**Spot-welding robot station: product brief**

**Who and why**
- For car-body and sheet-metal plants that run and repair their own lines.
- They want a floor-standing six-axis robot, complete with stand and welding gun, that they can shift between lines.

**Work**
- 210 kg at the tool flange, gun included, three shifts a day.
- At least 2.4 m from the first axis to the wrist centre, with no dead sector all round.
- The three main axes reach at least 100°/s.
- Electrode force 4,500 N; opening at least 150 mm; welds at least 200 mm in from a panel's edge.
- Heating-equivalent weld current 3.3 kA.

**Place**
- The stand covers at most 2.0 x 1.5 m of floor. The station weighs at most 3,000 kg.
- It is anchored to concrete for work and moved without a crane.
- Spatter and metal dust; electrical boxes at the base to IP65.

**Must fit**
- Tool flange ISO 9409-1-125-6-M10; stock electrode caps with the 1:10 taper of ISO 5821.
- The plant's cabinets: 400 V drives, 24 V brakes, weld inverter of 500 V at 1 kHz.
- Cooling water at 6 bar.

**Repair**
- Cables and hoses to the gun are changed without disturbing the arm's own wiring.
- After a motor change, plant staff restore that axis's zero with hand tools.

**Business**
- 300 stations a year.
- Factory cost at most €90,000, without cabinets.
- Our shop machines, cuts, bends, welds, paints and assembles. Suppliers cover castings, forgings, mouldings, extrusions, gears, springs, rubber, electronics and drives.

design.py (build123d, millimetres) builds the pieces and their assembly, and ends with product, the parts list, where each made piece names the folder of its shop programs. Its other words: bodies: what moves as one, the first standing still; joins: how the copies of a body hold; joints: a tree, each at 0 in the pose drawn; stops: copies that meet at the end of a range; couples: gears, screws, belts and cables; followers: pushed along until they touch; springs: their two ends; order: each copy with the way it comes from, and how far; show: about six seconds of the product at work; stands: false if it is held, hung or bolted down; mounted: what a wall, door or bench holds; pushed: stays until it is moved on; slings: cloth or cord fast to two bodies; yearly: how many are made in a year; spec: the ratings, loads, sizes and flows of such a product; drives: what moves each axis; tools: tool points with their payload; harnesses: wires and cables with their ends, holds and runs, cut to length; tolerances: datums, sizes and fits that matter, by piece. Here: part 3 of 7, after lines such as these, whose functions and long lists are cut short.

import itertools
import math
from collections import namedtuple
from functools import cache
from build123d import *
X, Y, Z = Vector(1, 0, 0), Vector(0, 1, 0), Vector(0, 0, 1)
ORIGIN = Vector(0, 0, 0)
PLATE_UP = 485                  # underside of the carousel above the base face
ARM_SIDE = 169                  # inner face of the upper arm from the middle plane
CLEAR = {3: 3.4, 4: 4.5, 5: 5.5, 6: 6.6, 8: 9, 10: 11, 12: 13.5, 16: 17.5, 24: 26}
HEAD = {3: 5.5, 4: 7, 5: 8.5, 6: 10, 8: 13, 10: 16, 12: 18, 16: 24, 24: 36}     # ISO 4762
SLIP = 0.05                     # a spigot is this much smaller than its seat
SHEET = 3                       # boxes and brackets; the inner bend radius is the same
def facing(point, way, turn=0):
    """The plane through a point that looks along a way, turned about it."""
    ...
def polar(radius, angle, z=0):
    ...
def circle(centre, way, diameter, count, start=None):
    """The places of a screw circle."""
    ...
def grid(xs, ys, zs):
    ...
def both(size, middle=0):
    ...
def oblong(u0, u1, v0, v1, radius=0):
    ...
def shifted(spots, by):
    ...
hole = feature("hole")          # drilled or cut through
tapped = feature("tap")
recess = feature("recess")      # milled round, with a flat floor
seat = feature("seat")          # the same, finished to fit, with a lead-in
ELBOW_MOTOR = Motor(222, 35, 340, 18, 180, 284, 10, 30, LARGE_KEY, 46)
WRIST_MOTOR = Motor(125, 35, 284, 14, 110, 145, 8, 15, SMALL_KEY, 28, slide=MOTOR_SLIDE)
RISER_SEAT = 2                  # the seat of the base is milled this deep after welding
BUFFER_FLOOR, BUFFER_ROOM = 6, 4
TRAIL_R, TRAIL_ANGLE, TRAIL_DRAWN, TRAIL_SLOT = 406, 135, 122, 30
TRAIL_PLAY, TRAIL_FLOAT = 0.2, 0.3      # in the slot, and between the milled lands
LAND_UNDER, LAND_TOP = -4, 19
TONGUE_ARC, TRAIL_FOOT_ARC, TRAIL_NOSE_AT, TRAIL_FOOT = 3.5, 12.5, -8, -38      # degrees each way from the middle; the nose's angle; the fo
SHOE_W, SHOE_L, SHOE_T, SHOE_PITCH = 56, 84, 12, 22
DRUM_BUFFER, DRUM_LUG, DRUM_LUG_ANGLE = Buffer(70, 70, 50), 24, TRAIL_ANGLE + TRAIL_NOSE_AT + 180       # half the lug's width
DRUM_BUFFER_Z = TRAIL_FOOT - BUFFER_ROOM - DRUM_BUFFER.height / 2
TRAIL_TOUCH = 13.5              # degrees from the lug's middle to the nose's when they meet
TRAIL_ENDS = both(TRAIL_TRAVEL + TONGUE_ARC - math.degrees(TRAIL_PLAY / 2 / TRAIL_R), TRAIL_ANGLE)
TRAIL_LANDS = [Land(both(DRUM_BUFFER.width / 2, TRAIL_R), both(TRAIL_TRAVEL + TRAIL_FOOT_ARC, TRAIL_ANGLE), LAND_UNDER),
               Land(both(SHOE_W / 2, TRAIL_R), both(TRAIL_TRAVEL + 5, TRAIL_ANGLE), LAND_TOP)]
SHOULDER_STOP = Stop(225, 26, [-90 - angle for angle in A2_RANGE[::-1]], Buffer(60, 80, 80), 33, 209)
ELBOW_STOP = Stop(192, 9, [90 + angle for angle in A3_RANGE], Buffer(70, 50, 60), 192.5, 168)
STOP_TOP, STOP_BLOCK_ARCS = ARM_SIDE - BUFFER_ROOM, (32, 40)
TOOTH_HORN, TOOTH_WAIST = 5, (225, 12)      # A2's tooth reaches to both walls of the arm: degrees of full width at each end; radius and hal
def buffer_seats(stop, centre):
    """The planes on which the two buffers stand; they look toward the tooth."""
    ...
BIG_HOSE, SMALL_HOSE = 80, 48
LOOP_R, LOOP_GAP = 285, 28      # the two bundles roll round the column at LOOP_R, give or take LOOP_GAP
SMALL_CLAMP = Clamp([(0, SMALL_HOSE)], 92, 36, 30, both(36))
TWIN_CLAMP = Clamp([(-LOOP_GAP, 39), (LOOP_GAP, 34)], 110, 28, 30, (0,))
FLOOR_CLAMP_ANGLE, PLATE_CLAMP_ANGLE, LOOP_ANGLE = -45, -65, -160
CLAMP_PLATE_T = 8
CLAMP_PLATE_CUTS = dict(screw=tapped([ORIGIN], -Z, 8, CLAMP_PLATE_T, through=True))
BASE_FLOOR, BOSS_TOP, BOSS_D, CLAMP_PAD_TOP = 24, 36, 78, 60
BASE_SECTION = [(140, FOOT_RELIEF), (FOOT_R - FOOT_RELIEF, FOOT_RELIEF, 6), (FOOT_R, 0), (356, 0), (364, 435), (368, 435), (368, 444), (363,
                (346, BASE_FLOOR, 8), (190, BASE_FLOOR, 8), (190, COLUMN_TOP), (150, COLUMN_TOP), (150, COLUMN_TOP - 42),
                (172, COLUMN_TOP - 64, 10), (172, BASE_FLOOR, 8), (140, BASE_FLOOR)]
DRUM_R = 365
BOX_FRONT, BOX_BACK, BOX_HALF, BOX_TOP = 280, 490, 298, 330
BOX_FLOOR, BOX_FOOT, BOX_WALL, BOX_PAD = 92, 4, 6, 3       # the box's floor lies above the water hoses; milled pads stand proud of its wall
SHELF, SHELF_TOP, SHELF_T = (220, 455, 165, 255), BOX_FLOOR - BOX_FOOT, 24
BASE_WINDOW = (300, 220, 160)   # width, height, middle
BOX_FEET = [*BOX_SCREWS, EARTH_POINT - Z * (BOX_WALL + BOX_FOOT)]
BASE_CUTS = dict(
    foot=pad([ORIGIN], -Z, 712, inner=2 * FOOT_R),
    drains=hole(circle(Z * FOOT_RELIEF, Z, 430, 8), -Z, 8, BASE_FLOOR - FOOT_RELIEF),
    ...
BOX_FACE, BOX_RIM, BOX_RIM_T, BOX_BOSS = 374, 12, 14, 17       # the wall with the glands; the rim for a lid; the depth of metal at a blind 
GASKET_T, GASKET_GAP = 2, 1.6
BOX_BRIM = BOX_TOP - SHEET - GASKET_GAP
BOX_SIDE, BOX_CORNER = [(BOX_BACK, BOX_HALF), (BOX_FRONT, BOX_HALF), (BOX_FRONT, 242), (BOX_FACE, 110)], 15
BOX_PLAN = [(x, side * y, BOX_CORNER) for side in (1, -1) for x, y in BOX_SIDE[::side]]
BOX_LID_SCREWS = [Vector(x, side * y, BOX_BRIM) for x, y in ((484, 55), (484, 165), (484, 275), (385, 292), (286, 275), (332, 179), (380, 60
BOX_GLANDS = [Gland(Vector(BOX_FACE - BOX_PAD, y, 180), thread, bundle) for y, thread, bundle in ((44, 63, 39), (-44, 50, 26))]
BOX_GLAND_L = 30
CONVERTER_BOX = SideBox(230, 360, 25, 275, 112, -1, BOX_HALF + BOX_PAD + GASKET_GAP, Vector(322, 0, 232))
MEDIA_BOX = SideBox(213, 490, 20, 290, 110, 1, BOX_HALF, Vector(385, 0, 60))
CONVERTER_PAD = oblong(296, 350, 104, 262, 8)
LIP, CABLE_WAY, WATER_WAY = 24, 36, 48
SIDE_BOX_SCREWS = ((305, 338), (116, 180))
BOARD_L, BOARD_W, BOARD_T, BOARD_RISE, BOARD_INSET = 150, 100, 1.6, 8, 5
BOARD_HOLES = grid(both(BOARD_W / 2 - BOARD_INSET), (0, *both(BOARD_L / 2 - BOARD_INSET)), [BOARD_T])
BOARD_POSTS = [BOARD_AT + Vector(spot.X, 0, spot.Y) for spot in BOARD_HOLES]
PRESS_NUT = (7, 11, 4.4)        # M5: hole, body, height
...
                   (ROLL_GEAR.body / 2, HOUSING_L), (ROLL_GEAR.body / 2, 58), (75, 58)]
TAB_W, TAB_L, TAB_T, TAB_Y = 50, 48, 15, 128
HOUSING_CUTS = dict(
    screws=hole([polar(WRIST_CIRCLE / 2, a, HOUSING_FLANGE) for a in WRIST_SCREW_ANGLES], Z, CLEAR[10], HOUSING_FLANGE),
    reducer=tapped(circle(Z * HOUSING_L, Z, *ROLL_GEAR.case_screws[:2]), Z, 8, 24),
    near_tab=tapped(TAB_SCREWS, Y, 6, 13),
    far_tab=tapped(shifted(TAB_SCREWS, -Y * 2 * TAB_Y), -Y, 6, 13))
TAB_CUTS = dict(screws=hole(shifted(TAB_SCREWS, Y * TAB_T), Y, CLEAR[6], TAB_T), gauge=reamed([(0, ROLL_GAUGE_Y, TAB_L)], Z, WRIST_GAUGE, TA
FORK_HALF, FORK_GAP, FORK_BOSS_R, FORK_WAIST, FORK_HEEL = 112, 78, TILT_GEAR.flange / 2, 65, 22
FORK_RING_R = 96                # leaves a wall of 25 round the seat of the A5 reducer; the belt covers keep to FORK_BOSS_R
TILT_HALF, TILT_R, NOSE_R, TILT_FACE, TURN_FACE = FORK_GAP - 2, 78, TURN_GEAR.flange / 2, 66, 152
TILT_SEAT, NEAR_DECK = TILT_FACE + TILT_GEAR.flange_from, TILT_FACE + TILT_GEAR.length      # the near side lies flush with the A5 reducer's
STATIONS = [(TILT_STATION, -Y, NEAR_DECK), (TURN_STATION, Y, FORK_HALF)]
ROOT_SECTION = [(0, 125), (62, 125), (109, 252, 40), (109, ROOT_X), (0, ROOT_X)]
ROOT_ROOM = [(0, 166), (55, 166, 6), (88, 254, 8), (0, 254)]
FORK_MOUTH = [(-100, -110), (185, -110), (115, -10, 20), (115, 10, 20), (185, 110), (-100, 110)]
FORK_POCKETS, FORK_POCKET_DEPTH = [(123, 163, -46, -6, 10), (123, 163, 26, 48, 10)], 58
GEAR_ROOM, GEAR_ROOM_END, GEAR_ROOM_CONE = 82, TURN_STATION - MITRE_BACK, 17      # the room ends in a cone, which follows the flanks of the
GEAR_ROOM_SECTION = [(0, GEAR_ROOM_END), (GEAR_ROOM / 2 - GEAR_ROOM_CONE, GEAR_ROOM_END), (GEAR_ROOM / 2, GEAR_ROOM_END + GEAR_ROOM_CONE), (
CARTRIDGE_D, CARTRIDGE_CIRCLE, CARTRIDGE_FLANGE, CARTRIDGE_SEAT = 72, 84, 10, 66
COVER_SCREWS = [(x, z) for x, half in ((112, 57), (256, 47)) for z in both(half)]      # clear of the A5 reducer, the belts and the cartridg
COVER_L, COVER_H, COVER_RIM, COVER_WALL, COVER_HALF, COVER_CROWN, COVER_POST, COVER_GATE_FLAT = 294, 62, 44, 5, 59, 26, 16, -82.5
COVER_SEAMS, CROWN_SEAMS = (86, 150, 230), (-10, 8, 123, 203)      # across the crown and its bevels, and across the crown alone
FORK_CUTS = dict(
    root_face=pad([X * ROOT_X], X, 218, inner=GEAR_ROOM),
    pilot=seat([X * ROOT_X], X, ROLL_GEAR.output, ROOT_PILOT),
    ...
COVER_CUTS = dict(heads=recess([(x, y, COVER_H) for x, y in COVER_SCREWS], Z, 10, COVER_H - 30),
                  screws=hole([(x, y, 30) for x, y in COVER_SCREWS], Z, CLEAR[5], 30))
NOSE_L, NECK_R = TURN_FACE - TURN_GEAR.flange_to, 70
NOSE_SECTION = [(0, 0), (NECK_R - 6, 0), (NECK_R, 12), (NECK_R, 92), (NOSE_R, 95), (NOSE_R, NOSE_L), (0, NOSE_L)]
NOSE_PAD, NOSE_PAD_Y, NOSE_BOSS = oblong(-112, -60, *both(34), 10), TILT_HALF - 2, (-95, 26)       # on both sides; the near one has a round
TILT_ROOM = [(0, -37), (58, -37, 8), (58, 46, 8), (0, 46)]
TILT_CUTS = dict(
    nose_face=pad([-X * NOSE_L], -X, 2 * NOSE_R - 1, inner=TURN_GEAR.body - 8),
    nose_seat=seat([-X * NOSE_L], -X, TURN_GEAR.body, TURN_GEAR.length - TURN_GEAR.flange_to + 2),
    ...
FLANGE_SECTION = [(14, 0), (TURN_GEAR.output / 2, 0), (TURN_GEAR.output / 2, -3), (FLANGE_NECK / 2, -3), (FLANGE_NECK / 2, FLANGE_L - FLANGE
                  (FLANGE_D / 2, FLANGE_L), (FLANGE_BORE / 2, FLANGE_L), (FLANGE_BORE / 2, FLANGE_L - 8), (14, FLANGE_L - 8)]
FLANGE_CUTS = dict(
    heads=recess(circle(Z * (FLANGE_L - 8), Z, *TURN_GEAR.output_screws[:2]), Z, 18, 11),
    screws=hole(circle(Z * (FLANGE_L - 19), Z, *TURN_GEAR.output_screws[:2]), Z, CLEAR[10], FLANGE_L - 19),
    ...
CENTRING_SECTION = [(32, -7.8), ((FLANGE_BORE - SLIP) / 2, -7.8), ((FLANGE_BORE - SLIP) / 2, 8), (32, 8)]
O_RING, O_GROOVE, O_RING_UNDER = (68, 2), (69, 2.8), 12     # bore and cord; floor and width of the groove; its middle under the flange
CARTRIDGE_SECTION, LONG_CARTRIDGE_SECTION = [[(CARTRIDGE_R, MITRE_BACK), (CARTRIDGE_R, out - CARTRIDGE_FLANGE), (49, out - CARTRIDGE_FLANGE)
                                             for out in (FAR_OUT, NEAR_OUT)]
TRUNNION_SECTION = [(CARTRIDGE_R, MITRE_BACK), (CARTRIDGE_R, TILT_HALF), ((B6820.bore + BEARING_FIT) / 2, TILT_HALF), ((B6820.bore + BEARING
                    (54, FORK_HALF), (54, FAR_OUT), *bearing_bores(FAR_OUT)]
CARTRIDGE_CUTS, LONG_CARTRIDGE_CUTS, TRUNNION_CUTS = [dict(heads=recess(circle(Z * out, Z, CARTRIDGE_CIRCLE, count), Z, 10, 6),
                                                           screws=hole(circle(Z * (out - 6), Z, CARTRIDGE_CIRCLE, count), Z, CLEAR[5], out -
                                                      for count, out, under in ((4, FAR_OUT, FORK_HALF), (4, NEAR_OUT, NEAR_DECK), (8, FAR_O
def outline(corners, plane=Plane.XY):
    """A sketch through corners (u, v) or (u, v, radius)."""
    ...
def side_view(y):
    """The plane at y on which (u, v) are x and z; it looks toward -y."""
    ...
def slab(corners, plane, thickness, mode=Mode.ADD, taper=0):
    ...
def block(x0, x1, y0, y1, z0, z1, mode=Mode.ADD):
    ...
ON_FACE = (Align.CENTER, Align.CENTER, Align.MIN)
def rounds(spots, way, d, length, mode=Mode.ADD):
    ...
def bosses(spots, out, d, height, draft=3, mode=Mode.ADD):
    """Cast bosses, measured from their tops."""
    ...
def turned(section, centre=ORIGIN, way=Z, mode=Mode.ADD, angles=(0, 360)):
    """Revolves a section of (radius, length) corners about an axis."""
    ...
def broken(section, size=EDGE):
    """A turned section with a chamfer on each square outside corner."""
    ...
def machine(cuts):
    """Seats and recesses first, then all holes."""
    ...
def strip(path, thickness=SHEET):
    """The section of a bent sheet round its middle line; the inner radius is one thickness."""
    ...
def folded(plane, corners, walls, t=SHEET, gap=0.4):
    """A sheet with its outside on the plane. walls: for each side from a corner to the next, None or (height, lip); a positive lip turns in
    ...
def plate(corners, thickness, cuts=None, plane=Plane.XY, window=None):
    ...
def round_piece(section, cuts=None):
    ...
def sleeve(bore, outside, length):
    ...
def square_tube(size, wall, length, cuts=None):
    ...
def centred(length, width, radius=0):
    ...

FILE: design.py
# ================================================================ base
@cache
def base_body():
    with BuildPart() as base:
        x0, x1, y0, y1 = SHELF
        for side in (-1, 1):
            slab(oblong(x0, x1, side * y0, side * y1, 15), Plane.XY.offset(SHELF_TOP - SHELF_T), SHELF_T - BOX_FOOT)
        bosses(BOX_FEET, Z, 28, BOX_FOOT + 1)
        turned([(0, 0), (351, 0), (357, BOX_TOP), (0, BOX_TOP)], mode=Mode.SUBTRACT)
        turned(BASE_SECTION)
        bosses(shifted(BASE_CUTS["bolts"].spots, Z * BOSS_TOP), Z, BOSS_D, BOSS_TOP - BASE_FLOOR + 1)
        low, high = both(DRUM_BUFFER.height / 2 + 1, PLATE_UP + DRUM_BUFFER_Z)
        turned([(352, low - 50), (360, low - 50), (367, low), (367, high), (355, high + 20), (345, high), (345, low)], angles=both(TRAIL_TOUCH, DRUM_LUG_ANGLE))
        slab(oblong(350, TRAIL_R + DRUM_BUFFER.width / 2 + 3, *both(DRUM_LUG), 3), facing(Z * low, Z, DRUM_LUG_ANGLE), high - low)
        slab(centred(TWIN_CLAMP.width - 10, TWIN_CLAMP.length + 6, 8), facing(polar(LOOP_R, FLOOR_CLAMP_ANGLE, BASE_FLOOR), Z, FLOOR_CLAMP_ANGLE), CLAMP_PAD_TOP - BASE_FLOOR)
        slab(oblong(*both(BASE_WINDOW[0] / 2), *both(BASE_WINDOW[1] / 2, BASE_WINDOW[2]), 30), Plane.YZ.offset(300), 100, Mode.SUBTRACT)
    return base.part


def machined(body, cuts):
    with BuildPart() as piece:
        add(body)
        machine(cuts)
    return piece.part


def make_base():
    return machined(base_body(), BASE_CUTS)


def socket_screws(socket):
    return [socket.at + Z * z for z in both(socket.length / 2 - 7)]


def socket_window(socket, play=0):
    return oblong(*both(socket.width / 2 - SOCKET_RIM + play, socket.at.Y), *both(socket.length / 2 - 2 * SOCKET_RIM + play, socket.at.Z), 3)


def socket_pads(*sockets):
    """Cast round a row of sockets: one pad outside, and for each its bosses inside and its window."""
    first, last = sockets[0], sockets[-1]
    face = Plane.YZ.offset(first.at.X)
    slab(oblong(first.at.Y - first.width / 2 - 2, last.at.Y + last.width / 2 + 2, *both(first.length / 2 + 2, first.at.Z), 6), face, -BOX_PAD)
    for socket in sockets:
        bosses(shifted(socket_screws(socket), -X * (BOX_BOSS - 1)), -X, 13, BOX_BOSS - BOX_WALL)
        slab(socket_window(socket, 1.5), face, -BOX_PAD - BOX_WALL, Mode.SUBTRACT)


def side_screws(y):
    return grid(SIDE_BOX_SCREWS[0], [y], SIDE_BOX_SCREWS[1])


CONVERTER_SEAT, CONVERTER_BRIM = -BOX_HALF - BOX_PAD, -CONVERTER_BOX.back - CONVERTER_BOX.depth
CONVERTER_PLAN = oblong(*CONVERTER_BOX[:4], BOX_CORNER)
CONVERTER_LID_SCREWS = grid((CONVERTER_BOX.x0 + BOX_RIM / 2, CONVERTER_BOX.x1 - BOX_RIM / 2), [CONVERTER_BRIM], (CONVERTER_BOX.z0 + 18, sum(CONVERTER_BOX[2:4]) / 2, CONVERTER_BOX.z1 - 18))
MEDIA_LID_SCREWS = grid((MEDIA_BOX.x0 + 25, MEDIA_BOX.x1 - 25), [MEDIA_BOX.back + MEDIA_BOX.depth], (MEDIA_BOX.z0 + 16, MEDIA_BOX.z1 - 16))
CONNECTION_BOX_CUTS = dict(
    feet=hole(BOX_FEET, -Z, CLEAR[8], BOX_FOOT + BOX_WALL),
    lid=tapped(BOX_LID_SCREWS, Z, 4, 9),
    sockets=tapped(socket_screws(MOTOR_SOCKET) + socket_screws(WELD_SOCKET), X, 5, 9),
    **{f"gland_{gland.thread}": recess([gland.at], -X, gland.thread + 0.5, BOX_PAD + BOX_WALL, through=True) for gland in BOX_GLANDS},
    converter=tapped(side_screws(CONVERTER_SEAT), -Y, 5, 10),
    media=tapped(side_screws(BOX_HALF), Y, 5, 11),
    cable_way=seat([CONVERTER_BOX.way + Y * CONVERTER_SEAT], -Y, CABLE_WAY, BOX_PAD + BOX_WALL, through=True))

CONVERTER_BOX_CUTS = dict(
    screws=hole(side_screws(-CONVERTER_BOX.back), Y, CLEAR[5], BOX_WALL),
    cable_way=seat([CONVERTER_BOX.way - Y * CONVERTER_BOX.back], Y, CABLE_WAY, BOX_WALL, through=True),
    lid=tapped(CONVERTER_LID_SCREWS, -Y, 4, 9),
    post_tops=recess(shifted(BOARD_POSTS, -Y * 2), -Y, 10, 2),
    posts=tapped(BOARD_POSTS, -Y, 3, 8),
    socket=tapped(socket_screws(DATA_SOCKET), X, 5, 9))
MEDIA_BOX_CUTS = dict(screws=hole(side_screws(BOX_HALF), -Y, CLEAR[5], SHEET), way=hole([MEDIA_BOX.way + Y * BOX_HALF], -Y, WATER_WAY, SHEET),
                      lid=hole(MEDIA_LID_SCREWS, Y, PRESS_NUT[0], SHEET), couplings=hole(COUPLINGS, X, COUPLING_THREAD + 0.5, SHEET))


def screw_holes(tap):
    """The clearance holes in a gasket and in the lid over it."""
    return dict(screws=hole(shifted(tap.spots, tap.out * (GASKET_GAP + SHEET)), tap.out, CLEAR[tap.d], GASKET_T + SHEET))


CONNECTION_LID_CUTS, CONVERTER_LID_CUTS = screw_holes(CONNECTION_BOX_CUTS["lid"]), screw_holes(CONVERTER_BOX_CUTS["lid"])
MEDIA_LID_CUTS = dict(screws=hole(MEDIA_LID_SCREWS, -Y, CLEAR[5], SHEET))


def inset(corners, plane, by):
    with BuildSketch(plane) as inside:
        add(outline(corners))
        offset(amount=-by)
    return inside.sketch


def tub(corners, floor, depth):
    """A cast box on a plane; its walls end in a rim for the lid."""
    slab(corners, floor, depth)
    with BuildPart(mode=Mode.PRIVATE) as room:
        extrude(inset(corners, floor.offset(BOX_WALL), BOX_WALL), depth - BOX_RIM_T - BOX_WALL, dir=floor.z_dir)
        ends = room.faces().sort_by(Axis(floor.origin, floor.z_dir))
        fillet(ends[0].edges() + ends[-1].edges(), BOX_WALL / 2)
    add(room.part, mode=Mode.SUBTRACT)
    extrude(inset(corners, floor.offset(depth), BOX_RIM), BOX_RIM_T, dir=-floor.z_dir, mode=Mode.SUBTRACT)


@cache
def connection_box_body():
    with BuildPart() as box:
        ground = Plane.XY.offset(RISER_SEAT + 3)
        slab(BOX_PLAN, ground, BOX_FLOOR - ground.origin.Z)
        slab(oblong(0, BOX_BACK - BOX_WALL, *both(BOX_HALF - BOX_WALL), BOX_CORNER - BOX_WALL), ground, BOX_FLOOR, Mode.SUBTRACT)
        split(bisect_by=Plane.YZ.offset(BOX_FRONT + BOX_CORNER))
        rounds([MEDIA_BOX.way + Y * BOX_HALF], -Y, WATER_WAY + 8, BOX_WALL, Mode.SUBTRACT)
        tub(BOX_PLAN, Plane.XY.offset(BOX_FLOOR), BOX_BRIM - BOX_FLOOR)
        bosses(BOX_FEET, -Z, 24, BOX_FOOT + 1)
        for gland in BOX_GLANDS:
            bosses([gland.at], -X, gland.thread + 16, BOX_PAD + 1)
        socket_pads(WELD_SOCKET, MOTOR_SOCKET)
        slab(CONVERTER_PAD, side_view(-BOX_HALF), BOX_PAD)
        for tap in (CONNECTION_BOX_CUTS["converter"], CONNECTION_BOX_CUTS["media"]):
            bosses(shifted(tap.spots, -tap.out * BOX_BOSS), -tap.out, 13, BOX_BOSS - BOX_WALL + 1)
    return box.part


def make_connection_box():
    return machined(connection_box_body(), CONNECTION_BOX_CUTS)


@cache
def converter_box_body():
    with BuildPart() as box:
        tub(CONVERTER_PLAN, side_view(-CONVERTER_BOX.back), CONVERTER_BOX.depth)
        bosses(CONVERTER_BOX_CUTS["post_tops"].spots, -Y, 7, BOARD_RISE + 3)
        socket_pads(DATA_SOCKET)
    return box.part


def make_converter_box():
    return machined(converter_box_body(), CONVERTER_BOX_CUTS)


def make_media_box():
    x0, x1, z0, z1, depth = MEDIA_BOX[:5]
    with BuildPart() as box:
        folded(Plane(((x0 + x1) / 2, MEDIA_BOX.back, (z0 + z1) / 2), X, Y), centred(x1 - x0, z1 - z0), [(depth, LIP), (depth, 0)] * 2)
        machine(MEDIA_BOX_CUTS)
    return box.part


def make_connection_lid():
    with BuildPart() as lid:
        slab(oblong(BOX_FRONT, BOX_BACK, *both(BOX_HALF), BOX_CORNER), Plane.XY.offset(BOX_TOP - SHEET), SHEET)
        rounds([Z * BOX_TOP], -Z, 2 * DRUM_R, SHEET, Mode.SUBTRACT)
        machine(CONNECTION_LID_CUTS)
    return lid.part


def make_converter_lid():
    return plate(CONVERTER_PLAN, SHEET, CONVERTER_LID_CUTS, side_view(CONVERTER_BRIM - GASKET_GAP))


def make_media_lid():
    return plate(oblong(*MEDIA_BOX[:4], 5), SHEET, MEDIA_LID_CUTS, side_view(BOX_HALF + MEDIA_BOX.depth + SHEET))


def gasket(corners, face, cuts, rim=0):
    """Drawn free: the screws squeeze it by a fifth."""
    plane = face.offset((GASKET_GAP - GASKET_T) / 2)
    with BuildPart() as rubber:
        slab(corners, plane, GASKET_T)
        if rim:
            extrude(inset(corners, plane, rim), GASKET_T, dir=plane.z_dir, mode=Mode.SUBTRACT)
        machine(cuts)
    return rubber.part


def make_connection_gasket():
    return gasket(BOX_PLAN, Plane.XY.offset(BOX_BRIM), CONNECTION_LID_CUTS, BOX_RIM)


def make_converter_gasket():
    return gasket(CONVERTER_PLAN, side_view(CONVERTER_BRIM), CONVERTER_LID_CUTS, BOX_RIM)


def make_passage_gasket():
    cable_way = hole([CONVERTER_BOX.way + Y * (CONVERTER_SEAT + 1)], Y, CABLE_WAY + 2, 2 * GASKET_T)
    return gasket(CONVERTER_PAD, side_view(CONVERTER_SEAT), dict(screw_holes(CONNECTION_BOX_CUTS["converter"]), cable_way=cable_way))


def cable_gland(gland):
    """Its rubber insert has one hole for the whole bundle of cables."""
    neck, bore = gland.thread / 2, gland.bundle / 2
    with BuildPart() as body:
        turned([(bore + 2, -16), (neck, -16), (neck, 0), (neck + 2, 0), (neck + 2, BOX_GLAND_L, 8), (bore, BOX_GLAND_L), (bore, 10), (bore + 2, 10)])
        hexagon(gland.thread + 6, 0, 8)
        rounds([ORIGIN], Z, gland.bundle + 4, 8, Mode.SUBTRACT)
    return body.part


def resolver_nets(axis):
    """Four twisted pairs, and the drain wire of their screen."""
    return "EXC", "GND", f"SIN_P_{axis}", f"SIN_N_{axis}", f"COS_P_{axis}", f"COS_N_{axis}", f"TEMP_{axis}", "GND", "GND"


def make_converter_board():
    return plate(centred(BOARD_W, BOARD_L), BOARD_T, dict(screws=hole(BOARD_HOLES, Z, 3.2, BOARD_T)))


def panel_socket(socket, lever):
    """A rectangular industrial socket, in its place on the base."""
    face, y, z = Plane.YZ.offset(socket.at.X), socket.at.Y, socket.at.Z
    with BuildPart() as housing:
        slab(oblong(*both(socket.width / 2, y), *both(socket.length / 2, z), 4), face, SOCKET_FLANGE)
        slab(oblong(*both(socket.width / 2 - 4, y), *both(socket.length / 2 - 13, z), 5), face, socket.height)
        slab(socket_window(socket), face.offset(socket.height - 12), 12, Mode.SUBTRACT)
        slab(socket_window(socket), face.offset(-SOCKET_BACK), SOCKET_BACK)
        rounds([socket.at + Vector(socket.height - 18, -socket.width / 2 - 3, 0)], Y, 10, socket.width + 6)
        if lever:
            slab(strip([(socket.at.X + 14, y - socket.width / 2), (socket.at.X + socket.height + 14, y - socket.width / 2),
                        (socket.at.X + socket.height + 14, y + socket.width / 2), (socket.at.X + 14, y + socket.width / 2)]), Plane.XY.offset(z - 40), 46)
        rounds(socket_screws(socket), X, CLEAR[5], SOCKET_FLANGE, Mode.SUBTRACT)
    return housing.part


def hexagon(across, z0, z1):
    with BuildSketch(Plane.XY.offset(z0)) as flats:
        RegularPolygon(across / 2, 6, major_radius=False)
    extrude(flats.sketch, z1 - z0)


def make_water_coupling():
    with BuildPart() as coupling:
        hexagon(27, 0, 8)
        turned([(0, -24), (9, -24), (9, -14), (COUPLING_THREAD / 2, -14), (COUPLING_THREAD / 2, 8), (12, 8), (12, 34), (0, 34)])
        rounds([-Z * 24], Z, 9, 58, Mode.SUBTRACT)
        block(*both(5), *both(0.5), -24, -20)       # the web that guides its valve
    return coupling.part


def make_press_in_nut():
    shank, body, height = PRESS_NUT[0] / 2 + 0.02, PRESS_NUT[1] / 2, SHEET + PRESS_NUT[2]
    with BuildPart() as nut:
        turned([(2.5, -0.2), (shank, -0.2), (shank, -SHEET), (body, -SHEET), (body, -height), (2.5, -height)])
    return nut.part


def lock_nut(thread, across, height=6):
    with BuildPart() as nut:
        hexagon(across, 0, height)
        rounds([ORIGIN], Z, thread, height, Mode.SUBTRACT)
    return nut.part


def grommet(d, grip):
    with BuildPart() as ring:
        turned([(d / 2 - 3, -2, 1), (d / 2 + 2, -2), (d / 2 + 2, 0), (d / 2, 0), (d / 2, grip), (d / 2 + 2, grip), (d / 2 + 2, grip + 2), (d / 2 - 3, grip + 2, 1)])
    return ring.part


# ================================================================ carousel
def stop_block(stop, centre, foot, angles):
    """An arc that rises beside the reducer from the y of foot, cut back where the buffers stand."""
    width, height, length = stop.buffer
    inside, outside = stop.radius - width / 2 - 1, math.ceil(math.hypot(stop.radius + width / 2, length))
    with BuildPart() as arc:
        turned([(inside - 6, foot), (outside - 30, foot), (outside, STOP_TOP - height), (outside, STOP_TOP), (inside, STOP_TOP), (inside, foot + 40), (inside - 6, foot + 40)],
               centre, Y, angles=angles)
        for face in buffer_seats(stop, centre):
            slab(centred(2 * width, 5 * height), face, length + 2, Mode.SUBTRACT)
    return arc.part


def stop_track(stop, centre):
    """The rebate in which a tooth swings and its buffers stand."""
    width, height, length = stop.buffer
    floor = STOP_TOP - height - BUFFER_ROOM
    turned(oblong(*both(width / 2 + BUFFER_ROOM, stop.radius), floor, ARM_SIDE), centre, Y, Mode.SUBTRACT, (stop.sweep[0] - stop.tooth - 20, stop.sweep[1] + stop.tooth + 20))
    for face in buffer_seats(stop, centre):
        slab(centred(width + 2 * BUFFER_ROOM - 2, height + 2 * BUFFER_ROOM), face, length, Mode.SUBTRACT)


def trail_land(land, stock=0):
    with BuildPart() as strip_of_rim:
        turned(oblong(*land.radii, PLATE_T / 2, land.z + math.copysign(stock, land.z)), angles=land.angles)
    return strip_of_rim.part


def arc_slot(angles, width, z):
    with BuildSketch(Plane.XY.offset(z)) as slot:
        with BuildLine(mode=Mode.PRIVATE):
            path = CenterArc((0, 0), TRAIL_R, angles[0], angles[1] - angles[0])
        SlotArc(path, width)
    return slot.sketch


def hump_side(wall=0):
    """The slope and the flat top, or the roof under them."""
    slope = math.atan2(HUMP_TOP - PLATE_TOP, HUMP_RIDGE - HUMP_FOOT)
    ridge, top = HUMP_RIDGE + wall * math.tan(slope / 2), HUMP_TOP - wall
    return [(ridge - top / math.tan(slope), 0), (HUMP_END + wall, 0), (HUMP_END + wall, top), (ridge, top, 100 - wall)]


def hump():
    with BuildPart() as form:
        rounds([Z * PLATE_T], Z, 2 * HUMP_R, HUMP_TOP)
        slab(hump_side(), Plane.YZ, PLATE_R, Mode.INTERSECT)
        outside = form.faces().sort_by_distance((HUMP_R, 0, PLATE_TOP))[0]
        fillet([edge for edge in outside.edges() if edge.center().Z > PLATE_TOP and edge.center().Y < HUMP_END - 1], HUMP_EDGE)
    return form.part


def hump_room():
    with BuildPart() as room:
        turned(oblong(*SLOT_R, 0, HUMP_TOP), angles=SLOT_ANGLES)
        turned(oblong(*SLOT_R, PLATE_TOP, HUMP_TOP), angles=(SLOT_ANGLES[1], 45))
        slab(hump_side(HUMP_WALL), Plane.YZ, PLATE_R, Mode.INTERSECT)
        block(*both(HOSE_SOCKET[0] / 2, HOSE_END.X), HOSE_END.Y - HOSE_SOCKET[1], HUMP_END, HUMP_TOP - HUMP_WALL, HUMP_TOP)
        slab(CUP_WINDOW, Plane.YZ.offset(CUP_R - 2 * CUP_WALL), SLOT_R[0] - CUP_R + 3 * CUP_WALL)
    return room.part


@cache
def carousel_body():
    with BuildPart() as carousel:
        with BuildSketch(Plane.XY.offset(PLATE_T)):
            with Locations((0, CUP_Y)):
                Circle(CUP_R)
        extrude(amount=CUP_RIM[0][1])
        add(hump())
        fillet([edge for edge in carousel.edges().filter_by(GeomType.LINE, reverse=True) if PLATE_T + 1 < (edge @ 0.5).Z < HUMP_TOP + 1
                and abs(math.hypot((edge @ 0.5).X, (edge @ 0.5).Y - CUP_Y) - CUP_R) < 0.1], HUMP_BLEND)
        for angles, foot in CUP_RIBS:
            turned(oblong(CUP_R - CUP_RIB_H, CUP_R + CUP_RIB_H, foot, CUP_RIM[0][1]), Y * CUP_Y, angles=angles)
        with BuildSketch(Plane.XZ):
            with BuildLine():
                Spline(*CUP_RIM)
                Polyline(CUP_RIM[-1], (CUP_RIM[-1][0], 700), (CUP_RIM[0][0], 700), CUP_RIM[0])
            make_face()
        extrude(amount=300, both=True, mode=Mode.SUBTRACT)
        with BuildPart() as neck:
            slab(NECK, side_view(SHOULDER_SEAT - 5), SHOULDER_SEAT - 5 - NECK_SIDE)
            chest = (Vector(*NECK[0]) + Vector(*NECK[1])) / 2
            chamfer(neck.edges().sort_by_distance((chest.X, NECK_SIDE, chest.Y))[0], NECK_CHAMFER)
            fillet(neck.edges().sort_by_distance((chest.X, SHOULDER_SEAT, chest.Y))[0], 10)
        turned(BARREL, SHOULDER, Y)
        slab(BARREL_EAR, Plane(SHOULDER, X, -Y), BARREL_EAR_T)
        turned(PLATE_SECTION)
        with BuildSketch(side_view(SHOULDER_SEAT + 5)):
            with Locations(NECK_RIBS):
                SlotOverall(*NECK_RIB)
        extrude(amount=25)
        add(hump_room(), mode=Mode.SUBTRACT)
        block(SLOT_R[1] - 10, PLATE_R + 1, *both(SLOT_MOUTH / 2), LAND_UNDER, PLATE_TOP + 20, Mode.SUBTRACT)
        for rail in RAILS:
            slab(oblong(*both(RAIL_SCREWS[1].X + RAIL_PAD_W / 2), *both(RAIL_PAD_W / 2, RAIL_SCREWS[1].Y), 22), Plane(rail), PLATE_T - PLATE_TOP)
        add(trail_land(TRAIL_LANDS[1]))
        slab(centred(SMALL_CLAMP.width + 8, 40, 8), Plane(INNER_CLAMP), PLATE_T - INNER_CLAMP.position.Z)
        slab(oblong(*GAUGE_DOG[:4], 8), Plane.XY.offset(-GAUGE_DOG[4]), GAUGE_DOG[4] + 1)
        stop_track(SHOULDER_STOP, SHOULDER)
        chest_end = SHOULDER_STOP.sweep[0]
        turned(oblong(SHOULDER_STOP.radius, 330, STOP_TOP - SHOULDER_STOP.buffer.height - BUFFER_ROOM, ARM_SIDE), SHOULDER, Y, Mode.SUBTRACT, (chest_end - 42, chest_end + 35))
        for angle, side, block_arc in zip(SHOULDER_STOP.sweep, (-1, 1), STOP_BLOCK_ARCS):
            add(stop_block(SHOULDER_STOP, SHOULDER, SHOULDER_SEAT - 42, sorted(angle + side * (SHOULDER_STOP.tooth + arc) for arc in (0, block_arc))))
        turned([(0, CUP_FLOOR), (CUP_R - CUP_WALL, CUP_FLOOR, 8), (CUP_R - CUP_WALL, 700), (0, 700)], Y * CUP_Y, mode=Mode.SUBTRACT)
        bosses([Z * HUB_TOP], Z, CAROUSEL_CUTS["motor_face"].d, HUB_TOP - CUP_FLOOR + 1)
        turned(BARREL_ROOM, SHOULDER, Y, Mode.SUBTRACT)
        slab(NECK_ROOM, side_view(58), 58 - NECK_SIDE - NECK_WALL, Mode.SUBTRACT)
    return carousel.part


def make_carousel():
    with BuildPart() as carousel:
        add(carousel_body())
        extrude(arc_slot(TRAIL_ENDS, TRAIL_SLOT, LAND_UNDER), LAND_TOP - LAND_UNDER, dir=Z, mode=Mode.SUBTRACT)
        machine(CAROUSEL_CUTS)
    return carousel.part


def make_hose_cap():
    return plate(HOSE_CAP, HOSE_CAP_L, HOSE_CAP_CUTS, side_view(HOSE_END.Y))


def make_stop_shoe():
    return plate(STOP_SHOE, SHOE_T, STOP_SHOE_CUTS, Plane.XY.offset(LAND_TOP))


def stop_pin_levels():
    """Outline, underside and top of the tongue, the foot and the nose; the nose's flanks lie flat on the buffers."""
    face, tip, radii = LAND_UNDER - TRAIL_FLOAT, DRUM_BUFFER_Z - DRUM_BUFFER.height / 2, TRAIL_LANDS[0].radii
    with BuildSketch(Plane.XY.offset(TRAIL_FOOT)) as foot:
        with BuildLine():
            for radius, angle in zip(radii, both(TRAIL_FOOT_ARC)):
                CenterArc((0, 0), radius, -TRAIL_FOOT_ARC, 2 * TRAIL_FOOT_ARC)
                Line(*[polar(end, angle) for end in radii])
        make_face()
        fillet(foot.vertices(), 4)
    flank = [(radius, TRAIL_TOUCH - math.degrees(math.asin((DRUM_LUG + DRUM_BUFFER.length) / radius))) for radius in (radii[0] + 1, radii[1] - 1)]
    corners = [polar(radius, TRAIL_NOSE_AT + side * half) for side in (-1, 1) for radius, half in flank[::side]]
    return [(arc_slot(both(TONGUE_ARC), TRAIL_SLOT - TRAIL_PLAY, face), face, LAND_TOP), (foot.sketch, TRAIL_FOOT, face),
            (outline([(corner.X, corner.Y, 4) for corner in corners], Plane.XY.offset(tip)), tip, TRAIL_FOOT)]


def stop_pin_body():
    with BuildPart() as pin:
        for sketch, low, high in stop_pin_levels():
            extrude(sketch, high - low, dir=Z)
    return pin.part


def make_stop_pin():
    return machined(stop_pin_body(), STOP_PIN_CUTS)


def buffer(size):
    return plate(centred(size.width, size.height, 4), size.length,
                 dict(head=recess([Z * size.length], Z, HEAD[8] + 1, size.length - BUFFER_FLOOR), screw=hole([ORIGIN], -Z, CLEAR[8], BUFFER_FLOOR)))


def make_fork_rail():
    return plate(oblong(*both(RAIL_L / 2), RAIL_IN, RAIL_OUT, 20), RAIL_T, RAIL_CUTS)


def make_fork_pocket():
    return square_tube(POCKET, POCKET_WALL, POCKET_L)


def make_slot_cover():
    return plate(oblong(*SLOT_COVER[:2], *both(SLOT_COVER[2] / 2), 15), SLOT_COVER[3], SLOT_COVER_CUTS, Plane.XY.offset(PLATE_T))


# ================================================================ upper arm
def arm_scoop(wall=0):
    with BuildPart() as scoop:
        for z in (HUB_T - 1 - wall, ARM_TOP):
            with BuildSketch(Plane((SCOOP_X, 0, z))):
                Ellipse(*[half + wall + (z - HUB_T) * math.tan(math.radians(SCOOP_DRAFT)) for half in SCOOP])
        loft()
    return scoop.part


def stop_tooth(stop, plane):
    inside, outside = both(stop.buffer.width / 2, stop.radius)
    half = [(inside, stop.tooth), (outside, stop.tooth), (outside, stop.tooth - TOOTH_HORN), *[TOOTH_WAIST] * (stop is SHOULDER_STOP)]
    with BuildSketch(plane) as tooth:
        with BuildLine():
            Polyline(*[polar(radius, -side * angle) for side in (1, -1) for radius, angle in half[::side]])
            ThreePointArc(*[polar(inside, side * stop.tooth) for side in (1, 0, -1)])
        make_face()
    return tooth.sketch


@cache
def upper_arm_skin():
    lean = math.tan(math.radians(ARM_DRAFT))
    with BuildPart() as arm:
        sections = []
        for x, half, thick in ARM_ROWS:
            side = [(half, 0), (half - lean * (thick - ARM_CHAMFER), thick - ARM_CHAMFER), (half - ARM_CHAMFER, thick)]
            sections.append(outline(side + [(-y, z) for y, z in side[::-1]], Plane.YZ.offset(x)))
        loft(sections, ruled=True)
        add(arm_scoop(), mode=Mode.SUBTRACT)
        for hub, radius in zip(HUBS, HUB_RADII):
            turned([(0, 0), (radius, 0), (radius - 2, HUB_T - 26, 12), (128, HUB_T), (0, HUB_T)], hub)
        for x, height, way, (hub, stop) in zip(LUG_X, LUG_H, (X, -X), ARM_STOPS):
            slab(LUG, Plane((x, 0, 0), way, -Z), height, taper=3)
            extrude(stop_tooth(stop, Plane(hub, way, -Z)), stop.buffer.height + BUFFER_ROOM, dir=-Z, taper=TOOTH_DRAFT)
            slab(oblong(120, stop.gauge_r + 14, -15, 15, 12), facing(hub, Z, stop.gauge + 90), EAR_T, taper=3)
        bosses(UPPER_ARM_CUTS["big_clamps"].spots, Z, 26, POST_H + 1)
        slab(oblong(*ARM_PAD, 4), Plane.XY.offset(ARM_TOP), ARM_PAD_H, taper=10)
        for x in SMALL_CLAMP_X:
            slab(oblong(*both(20, x), *both(SMALL_CLAMP.width / 2 + 5), 8), Plane.XY.offset(ARM_TOP), SMALL_PAD_H, taper=5)
    return arm.part


@cache
def upper_arm_room():
    with BuildPart() as room:
        loft([outline(oblong(-half, half, z0, z1, min(34, (z1 - z0) / 3)), Plane.YZ.offset(x)) for x, half, z0, z1 in ARM_ROOM], ruled=True)
        add(arm_scoop(ARM_WALL), mode=Mode.SUBTRACT)
    return room.part


def hub_hollows():
    with BuildPart() as hollows:
        for hub in HUBS:
            turned([(0, 20), (22, 20, 8), (25, HUB_T + 10), (0, HUB_T + 10)], hub)
    return hollows.part


def make_upper_arm():
    with BuildPart() as arm:
        add(upper_arm_skin())
        add([upper_arm_room(), hub_hollows()], mode=Mode.SUBTRACT)
        split(bisect_by=Plane.YZ.offset(ARM_GATE_FLAT))
        machine(UPPER_ARM_CUTS)
    return arm.part


def make_hub_cover():
    with BuildPart() as cover:
        Cylinder(HUB_COVER_D / 2, HUB_COVER_T, align=ON_FACE)
        machine(HUB_COVER_CUTS)
    return cover.part


# ================================================================ forearm
def forearm_loft(wall=0, rear=0):
    """The forearm's outside, or the room that a wall leaves in it, with the stepped end for the motors."""
    with BuildPart() as body:
        loft([outline([(wall - half, z0 + wall, low - wall), (half - wall, z0 + wall, low - wall), (half - wall, z1 - wall, high - wall), (wall - half, z1 - wall, high - wall)],
                      Plane.YZ.offset(x)) for x, half, z0, z1, low, high in FOREARM_ROWS])
        lower, upper = WRIST_MOTORS[0].X - rear, WRIST_MOTORS[1].X - rear
        slab([(lower, -300), (300, -300), (300, 300), (upper, 300), (upper, REAR_STEP + wall), (lower, REAR_STEP + wall)], side_view(150), 300, Mode.SUBTRACT)
    return body.part


def belt_window(rim=0):
    with BuildSketch(BELT_WINDOW) as window:
        SlotCenterToCenter(WINDOW_L, WINDOW_W + 2 * rim)
    return window.sketch

@cache
def forearm_body():
    with BuildPart() as room:
        add(forearm_loft(FOREARM_WALL, REAR_WALL))
        block(WEB_X - WEB_T, WEB_X, -150, 150, *both(WEB_H / 2), Mode.SUBTRACT)
    with BuildPart() as forearm:
        add(forearm_loft())
        turned(COLLAR, way=-X)
        add(room.part, mode=Mode.SUBTRACT)
        turned(COLLAR_ROOM, way=-X, mode=Mode.SUBTRACT)
        turned(oblong(0, ELBOW_BOSS_R, ELBOW_BOSS_IN, ELBOW_SEAT), ELBOW, Y)
        add(stop_block(ELBOW_STOP, ELBOW, ELBOW_BOSS_IN + 2, (ELBOW_STOP.sweep[1] + ELBOW_STOP.tooth, ELBOW_STOP.sweep[0] + 360 - ELBOW_STOP.tooth)))
        slab(centred(ELBOW_MOTOR.square, ELBOW_MOTOR.square, 8), facing(ELBOW + Y * ELBOW_SIDE, Y, 45), 44)
        slab(centred(WRIST_MOTOR.square + 6, WRIST_MOTOR.square + 6, 10), facing(WRIST_MOTORS[2], -X), REAR_WALL)
        rounds(shifted(FOREARM_CUTS["A4_motor"].spots + FOREARM_CUTS["A5_motor"].spots, -X * 10), -X, 20, 19)
        bosses(TRAY_POSTS, Z, TRAY_POST_D, 52)
        slab(FEED_RIB, side_view(FEED_RIB_W / 2), FEED_RIB_W)
        bosses(JUNCTION_PADS, Z, 28, 22)
        bosses(STAY_SCREWS, -Y, 26, 28)
        bosses(CLIP_PADS, Y, 20, 22)
        slab(centred(30, GUARD_W + 4, 6), facing(GUARD_PAD, -Z), 16)
        slab(centred(*FOREARM_PAD[1:], 6), facing(FOREARM_PAD[0], -Z), FOREARM_WALL)
        extrude(belt_window(WINDOW_RIM), WINDOW_DEPTH - 9, dir=-Y)
        extrude(belt_window(), WINDOW_DEPTH, dir=-Y, mode=Mode.SUBTRACT)
    return forearm.part


def make_forearm():
    return machined(forearm_body(), FOREARM_CUTS)


def make_window_cover():
    with BuildPart() as cover:
        extrude(belt_window(WINDOW_RIM - 1), SHEET, dir=Y)
        machine(WINDOW_COVER_CUTS)
    return cover.part


# ================================================================ hose retractor
def bevelled_plan(x0, x1, y0, y1):
    return [(x0, y0), (x1 - RETRACTOR_BEVEL, y0), (x1, y0 + RETRACTOR_BEVEL), (x1, y1 - RETRACTOR_BEVEL), (x1 - RETRACTOR_BEVEL, y1), (x0, y1)]


def make_retractor_tray():
    x, y, length, width = TRAY_WINDOW
    return plate([(*corner, 8) for corner in bevelled_plan(MOUTH_X, TRAY_BACK, RETRACTOR_Y[0] - 28, RETRACTOR_Y[1] + 28)], TRAY_T, TRAY_CUTS,
                 Plane.XY.offset(TRAY_Z), oblong(*both(length / 2, x), *both(width / 2, y), 30))


HOOD_CUTS = dict(screws=hole(HOOD_SCREWS, -Z, 7, SHEET))
MOUTH_CUTS = dict(screws=hole(MOUTH_SCREWS, -Z, CLEAR[6], SHEET), outlet=hole([OUTLET], -X, OUTLET_HOLE, SHEET), rod=hole([SPRING_FOOT], X, CLEAR[10], SHEET),
                  ring=hole(circle(OUTLET, -X, OUTLET_CIRCLE, 4), -X, CLEAR[6], SHEET))
OUTLET_CUTS = dict(screws=tapped(circle(-Z * SHEET, Z, OUTLET_CIRCLE, 4), Z, 6, 12, through=True))
SADDLE_CUTS = dict(heads=recess(shifted(RUNNER_HOLES, RUNNER + Z * SADDLE_T), Z, 10, SADDLE_T / 2),
                   screws=hole(shifted(RUNNER_HOLES, RUNNER + Z * SADDLE_T / 2), Z, CLEAR[5], SADDLE_T / 2),
                   pusher=tapped(PUSHER_SCREWS, Z, 8, 24))
PUSHER_CUTS = dict(rod=seat([(PUSHER_X + PUSHER_T, RUNNER.Y, SPRING_FOOT.Z)], X, SPRING_ROD_D + 2, PUSHER_T, through=True),
                   screws=hole(PUSHER_SCREWS, -Z, CLEAR[8], PUSHER_FOOT))
SPRING_ROD_CUTS = dict(screw=tapped([ORIGIN], -Z, 10, 22))
RUNNER_CUTS = dict(saddle=tapped(RUNNER_HOLES, Z, 5, 7))
STOP_CUTS = dict(screws=hole(STOP_HOLES, -Z, CLEAR[6], STOP_T))
STAY_CUTS = dict(side=hole(STAY_SCREWS, Y, CLEAR[8], SHEET), top=hole(STAY_TOP, Z, 7, SHEET), eye=hole([(-165, STAY_Y, 195)], Y, 24, SHEET))
GUARD_CUTS = dict(screws=hole(GUARD_SCREWS, -Z, CLEAR[6], SHEET))
JUNCTION_CUTS = dict(screws=hole(JUNCTION_PADS, -Z, CLEAR[8], SHEET), lid=hole(LID_SCREWS, Z, PRESS_NUT[0], SHEET), drains=hole(JUNCTION_DRAINS, -Z, 10, SHEET),
                     big=hole([BIG_GLAND], Y, GLAND_THREADS[BIG_HOSE] + 0.5, SHEET), small=hole([SMALL_GLAND], Y, GLAND_THREADS[SMALL_HOSE] + 0.5, SHEET))
CONNECTING_CUTS = dict(screws=hole(shifted(JUNCTION_PADS, Z * SHEET), -Z, CLEAR[8], CONNECTING_T),
                       **{name: hole(shifted(JUNCTION_CUTS[name].spots, -Y * SHEET), Y, JUNCTION_CUTS[name].d, CONNECTING_T) for name in ("big", "small")})
JUNCTION_LID_CUTS = dict(screws=hole(LID_SCREWS, -Z, CLEAR[5], SHEET))


def make_retractor_hood():
    plain, footed = (RETRACTOR_H - 1, 0), (RETRACTOR_H, -LIP - 2)
    with BuildPart() as hood:
        folded(Plane(Z * (TRAY_TOP + RETRACTOR_H), X, -Z), bevelled_plan(RETRACTOR_X[0] - SHEET, RETRACTOR_X[1], -RETRACTOR_Y[1], -RETRACTOR_Y[0]),
               [footed, plain, footed, plain, footed, None])
        machine(HOOD_CUTS)
    return hood.part


def make_retractor_mouth():
    with BuildPart() as mouth:
        folded(Plane.YZ.offset(MOUTH_X), oblong(*RETRACTOR_Y, TRAY_TOP, TRAY_TOP + RETRACTOR_H), [(RETRACTOR_X[0] - MOUTH_X, 0)] * 4)
        machine(MOUTH_CUTS)
    return mouth.part


def make_outlet_ring():
    return round_piece(OUTLET_SECTION, OUTLET_CUTS)


def track_section(play=0):
    side = [(TRACK_W / 2 + play - waist, z) for waist, z in ((0, 0), (0, 7), (2, 9), (2, 11), (0, 13), (0, TRACK_H + play))]
    return side + [(-y, z) for y, z in side[::-1]]


def make_track():
    with BuildPart() as track:
        slab(track_section(), Plane.YZ.offset(-TRACK_L / 2), TRACK_L)
        machine(dict(heads=recess(shifted(TRACK_HOLES, Z * TRACK_H), Z, 9.5, 8.5), screws=hole(TRACK_HOLES, -Z, 6, TRACK_H)))
    return track.part


def make_runner_block():
    return plate(oblong(*both(RUNNER_W / 2), 4.6, RUNNER_H, 1), RUNNER_L, RUNNER_CUTS, Plane.YZ.offset(-RUNNER_L / 2), track_section(SLIP))


def make_track_stop():
    return plate(oblong(*both(STOP_L / 2), *both(STOP_W / 2), 4), STOP_T, STOP_CUTS)


def make_hose_saddle():
    return plate(SADDLE, SADDLE_T, SADDLE_CUTS, Plane.XY.offset(SADDLE_Z))


PUSHER_PLANE = Plane(PUSHER_AT, Y, X)


def make_spring_block():
    return plate(PUSHER, PUSHER_T, PUSHER_CUTS, PUSHER_PLANE)


def make_spring_rod():
    with BuildPart() as rod:
        rounds([ORIGIN], Z, SPRING_ROD_D, SPRING_ROD_L)
        machine(SPRING_ROD_CUTS)
    return rod.part


def make_return_spring():
    return sleeve(SPRING_D - 2 * SPRING_WIRE, SPRING_D, SPRING_L)


def make_tray_stay():
    y, z = STAY_Y - SHEET / 2, TRAY_Z - SHEET / 2
    with BuildPart() as stay:
        slab(strip([(y, 40), (y, z), (y - 40, z)]), Plane.YZ.offset(-260), 170)
        slab(STAY, side_view(STAY_Y), 60, Mode.INTERSECT)
        machine(STAY_CUTS)
    return stay.part


def make_hose_guard():
    (x0, z0), (x1, z1) = GUARD_PATH[2:4]
    with BuildPart() as guard:
        slab(strip(GUARD_PATH), side_view(GUARD_W / 2), GUARD_W)
        with BuildSketch(*[facing((spot.X, spot.Y, z0 + (spot.X - x0) * (z1 - z0) / (x1 - x0)), (z0 - z1, 0, x1 - x0)) for spot in GUARD_SCREWS]) as key_ways:
            SlotOverall(28, 8)
        extrude(key_ways.sketch, SHEET, both=True, mode=Mode.SUBTRACT)
        machine(GUARD_CUTS)
    return guard.part


def make_junction_box():
    with BuildPart() as box:
        folded(Plane.XY.offset(JUNCTION_Z), oblong(*JUNCTION_X, *JUNCTION_Y), [(JUNCTION_H, 0), (JUNCTION_H - 70, 0), (JUNCTION_H, 0), (JUNCTION_H, LIP)])
        rear, low = JUNCTION_X[1], JUNCTION_Z
        slab([(rear - JUNCTION_CORNER, low), (rear, low), (rear, low + JUNCTION_CORNER), (rear - JUNCTION_CORNER, low + 3 * SHEET)], side_view(JUNCTION_Y[0] + 2 * SHEET), 2 * SHEET, Mode.SUBTRACT)
        machine(JUNCTION_CUTS)
    return box.part


def make_connecting_plate():
    wall, floor, half = JUNCTION_Y[1] - SHEET, JUNCTION_Z + SHEET, CONNECTING_T / 2
    path = [(wall - CONNECTING_FOOT, floor + half), (wall - half, floor + half), (wall - half, floor + CONNECTING_H)]
    return plate(strip(path, CONNECTING_T), CONNECTING_W, CONNECTING_CUTS, Plane.YZ.offset(CONNECTING_X))


def make_junction_lid():
    return plate(oblong(JUNCTION_X[0], MOUTH_X - 10, *JUNCTION_Y, 5), SHEET, JUNCTION_LID_CUTS, Plane.XY.offset(JUNCTION_Z + JUNCTION_H))


def hose_gland(hose, mouth=Location()):
    """A thread for the wall, and at the mouth a socket for the hose."""
    neck, socket = GLAND_THREADS[hose] / 2, Plane(mouth)
    with BuildPart() as gland:
        turned([(neck - 5, -14), (neck, -14), (neck, 0), (hose / 2 + 9, 0), (hose / 2 + 9, 8), (neck - 5, 8)])
        if mouth.position.Z:
            turned(oblong(neck - 5, neck, 0, GLAND_NECK))
            revolve(gland.faces().sort_by(Axis.Z)[-1], Axis((GLAND_R, 0, GLAND_NECK), Y), GLAND_BEND)
        turned([(neck - 5, 0), (hose / 2 + 9, 0), (hose / 2 + 9, GLAND_L, 4), (hose / 2, GLAND_L), (hose / 2, 8), (neck - 5, 8)], socket.origin, socket.z_dir)
    return gland.part


def clamp_half(clamp):
    """The upper half of a clamp; the hose runs along y."""
    with BuildPart() as half:
        slab([(-clamp.width / 2, 0), (clamp.width / 2, 0), (clamp.width / 2, clamp.half, 3), (-clamp.width / 2, clamp.half, 3)], side_view(clamp.length / 2), clamp.length)
        for x, bore in clamp.bores:
            rounds([(x, -clamp.length / 2, 0)], Y, bore, clamp.length, Mode.SUBTRACT)
        rounds(grid(clamp.screws, [0], [0]), Z, CLEAR[8], clamp.half, Mode.SUBTRACT)
    return half.part


def make_clamp_plate():
    return plate(centred(TWIN_CLAMP.width, TWIN_CLAMP.length, 3), CLAMP_PLATE_T, CLAMP_PLATE_CUTS)


def ring_clip(clip):
    """A lined ring on a stud; the cables run along x."""
    with BuildPart() as ring:
        rounds([ORIGIN], -Z, 6, 9)
        hexagon(10, 0, clip.height - clip.bore / 2 - 1)
        turned(oblong(clip.bore / 2, clip.bore / 2 + 3, -7, 7, 1), Z * clip.height, X)
    return ring.part


# ================================================================ wrist
def make_wrist_housing():
    with BuildPart() as housing:
        turned(broken(HOUSING_SECTION))
        for side in (-1, 1):
            block(-60, 60, side * TAB_Y, side * 140, -1, 60, Mode.SUBTRACT)
        with BuildSketch(Plane.XY.offset(HOUSING_FLANGE)):
            for angle in WRIST_SCREW_ANGLES:
                with Locations(polar(WRIST_CIRCLE / 2 + HEAD_POCKET / 2, angle)):
                    SlotCenterToCenter(HEAD_POCKET, HEAD_POCKET, rotation=angle)
        extrude(amount=HOUSING_L, mode=Mode.SUBTRACT)
        machine(HOUSING_CUTS)
    return housing.part


def make_gauge_tab():
    return plate([(-TAB_W / 2, 1), (TAB_W / 2, 1), (TAB_W / 2, TAB_L, 12), (-TAB_W / 2, TAB_L, 12)], TAB_T, TAB_CUTS, side_view(TAB_Y + TAB_T))


def fork_side():
    with BuildSketch(side_view(FORK_HALF)) as side:
        Circle(FORK_RING_R)
        add(outline([(0, -FORK_WAIST), (ROOT_X - 1, -FORK_WAIST, FORK_HEEL), (ROOT_X - 1, FORK_WAIST, FORK_HEEL), (0, FORK_WAIST)]))
        fillet(side.vertices().filter_by_position(Axis.X, 40, 90), 50)
    return side.sketch


@cache
def fork_body():
    with BuildPart() as room:
        turned(ROOT_ROOM, way=X)
        for station, way, deck in STATIONS:
            rounds([X * station + way * (GEAR_ROOM / 2 - 4)], way, CARTRIDGE_CIRCLE + 12, deck, Mode.SUBTRACT)
    with BuildPart() as fork:
        extrude(fork_side(), FORK_HALF + NEAR_DECK, dir=-Y)
        turned(ROOT_SECTION, way=X)
        slab(FORK_MOUTH, side_view(FORK_GAP), 2 * FORK_GAP, Mode.SUBTRACT)
        block(-120, 62, -NEAR_DECK, -TILT_SEAT, -120, 120, Mode.SUBTRACT)
        turned(GEAR_ROOM_SECTION, way=X, mode=Mode.SUBTRACT)
        add(room.part, mode=Mode.SUBTRACT)
        for pocket in FORK_POCKETS:
            slab(oblong(*pocket), side_view(FORK_POCKET_DEPTH - NEAR_DECK), FORK_POCKET_DEPTH, Mode.SUBTRACT)
        for station, way, deck in STATIONS:
            rounds([X * station], way, CARTRIDGE_D + 4, deck - CARTRIDGE_SEAT, Mode.SUBTRACT)
    return fork.part


def make_fork():
    return machined(fork_body(), FORK_CUTS)


def cover_seam(x, points):
    """A shallow vee across the cover, along points (y, z) of its outside."""
    loft([outline([(x - 4, z + 1), (x, z - 1), (x + 4, z + 1)], side_view(y)) for y, z in points], ruled=True, mode=Mode.SUBTRACT)


def belt_cover_form(wall=0, below=0):
    """The cover's outside, or the room in it: a drafted rim, broad bevels and a narrow crown."""
    rim, crown = [(z, wall + z / 40) for z in (-below, COVER_RIM - 0.8 * wall)], COVER_H - wall
    with BuildPart() as form:
        loft([*[outline(oblong(inset, COVER_L - inset, *both(COVER_HALF - inset), FORK_HEEL - inset), Plane.XY.offset(z)) for z, inset in rim],
              outline(oblong(12, COVER_L - 12 - wall, *both(COVER_CROWN), 6), Plane.XY.offset(crown))], ruled=True)
        turned([(0, -below), *[(FORK_BOSS_R - inset, z) for z, inset in rim], (COVER_CROWN + 8, crown), (0, crown)])
        if wall:
            with BuildSketch(Plane.XY.offset(-below)):
                with Locations([(x, y + math.copysign(COVER_POST / 2, y)) for x, y in COVER_SCREWS]):
                    SlotCenterToCenter(COVER_POST, COVER_POST, rotation=90)
            extrude(amount=COVER_H + below, mode=Mode.SUBTRACT)
        else:
            bosses([(x, y, COVER_RIM - 3) for x, y in COVER_SCREWS[:2]], Z, COVER_POST - 1, COVER_RIM - 3 + below, 1.5)
            bevel = [(COVER_CROWN, COVER_H), (COVER_HALF, COVER_RIM - 0.5)]
            for x in COVER_SEAMS:
                cover_seam(x, [(side * y, z) for side in (-1, 1) for y, z in bevel[::side]])
            for x in CROWN_SEAMS:
                cover_seam(x, [(y, COVER_H) for y in both(COVER_HALF)])
    return form.part


def make_belt_cover():
    with BuildPart() as cover:
        add(belt_cover_form())
        add(belt_cover_form(COVER_WALL), mode=Mode.SUBTRACT)
        split(bisect_by=Plane.YZ.offset(COVER_GATE_FLAT))
        machine(COVER_CUTS)
    return cover.part


@cache
def tilting_body():
    with BuildPart() as body:
        turned([(0, -TILT_HALF), (TILT_R, -TILT_HALF, 3), (TILT_R, TILT_HALF, 3), (0, TILT_HALF)], way=Y)
        turned(NOSE_SECTION, way=-X)
        slab(NOSE_PAD, side_view(NOSE_PAD_Y), 2 * NOSE_PAD_Y)
        bosses([(NOSE_BOSS[0], -TILT_HALF, 0)], -Y, NOSE_BOSS[1], 3)
        turned(TILT_ROOM, way=Y, mode=Mode.SUBTRACT)
        rounds([-X * 20], -X, GEAR_ROOM - 4, NOSE_L, Mode.SUBTRACT)
    return body.part


def make_tilting_body():
    return machined(tilting_body(), TILT_CUTS)


def make_tool_flange():
    return round_piece(FLANGE_SECTION, FLANGE_CUTS)


def make_centring_ring():
    return round_piece(CENTRING_SECTION)


def o_ring_groove(section):
    """Floor diameter, start and end."""
    return O_GROOVE[0], *both(O_GROOVE[1] / 2, section[1][1] - O_RING_UNDER)


def groove(floor, start, end):
    turned(oblong(floor / 2, floor, start, end), mode=Mode.SUBTRACT)


def cartridge(section, cuts):
    with BuildPart() as piece:
        turned(broken(section))
        groove(*o_ring_groove(section))
        machine(cuts)
    return piece.part


def make_cartridge():
    return cartridge(CARTRIDGE_SECTION, CARTRIDGE_CUTS)


def make_long_cartridge():
    return cartridge(LONG_CARTRIDGE_SECTION, LONG_CARTRIDGE_CUTS)


def make_trunnion():
    return cartridge(TRUNNION_SECTION, TRUNNION_CUTS)


def make_o_ring():
    with BuildPart() as ring:
        Torus(sum(O_RING) / 2, O_RING[1] / 2)
    return ring.part
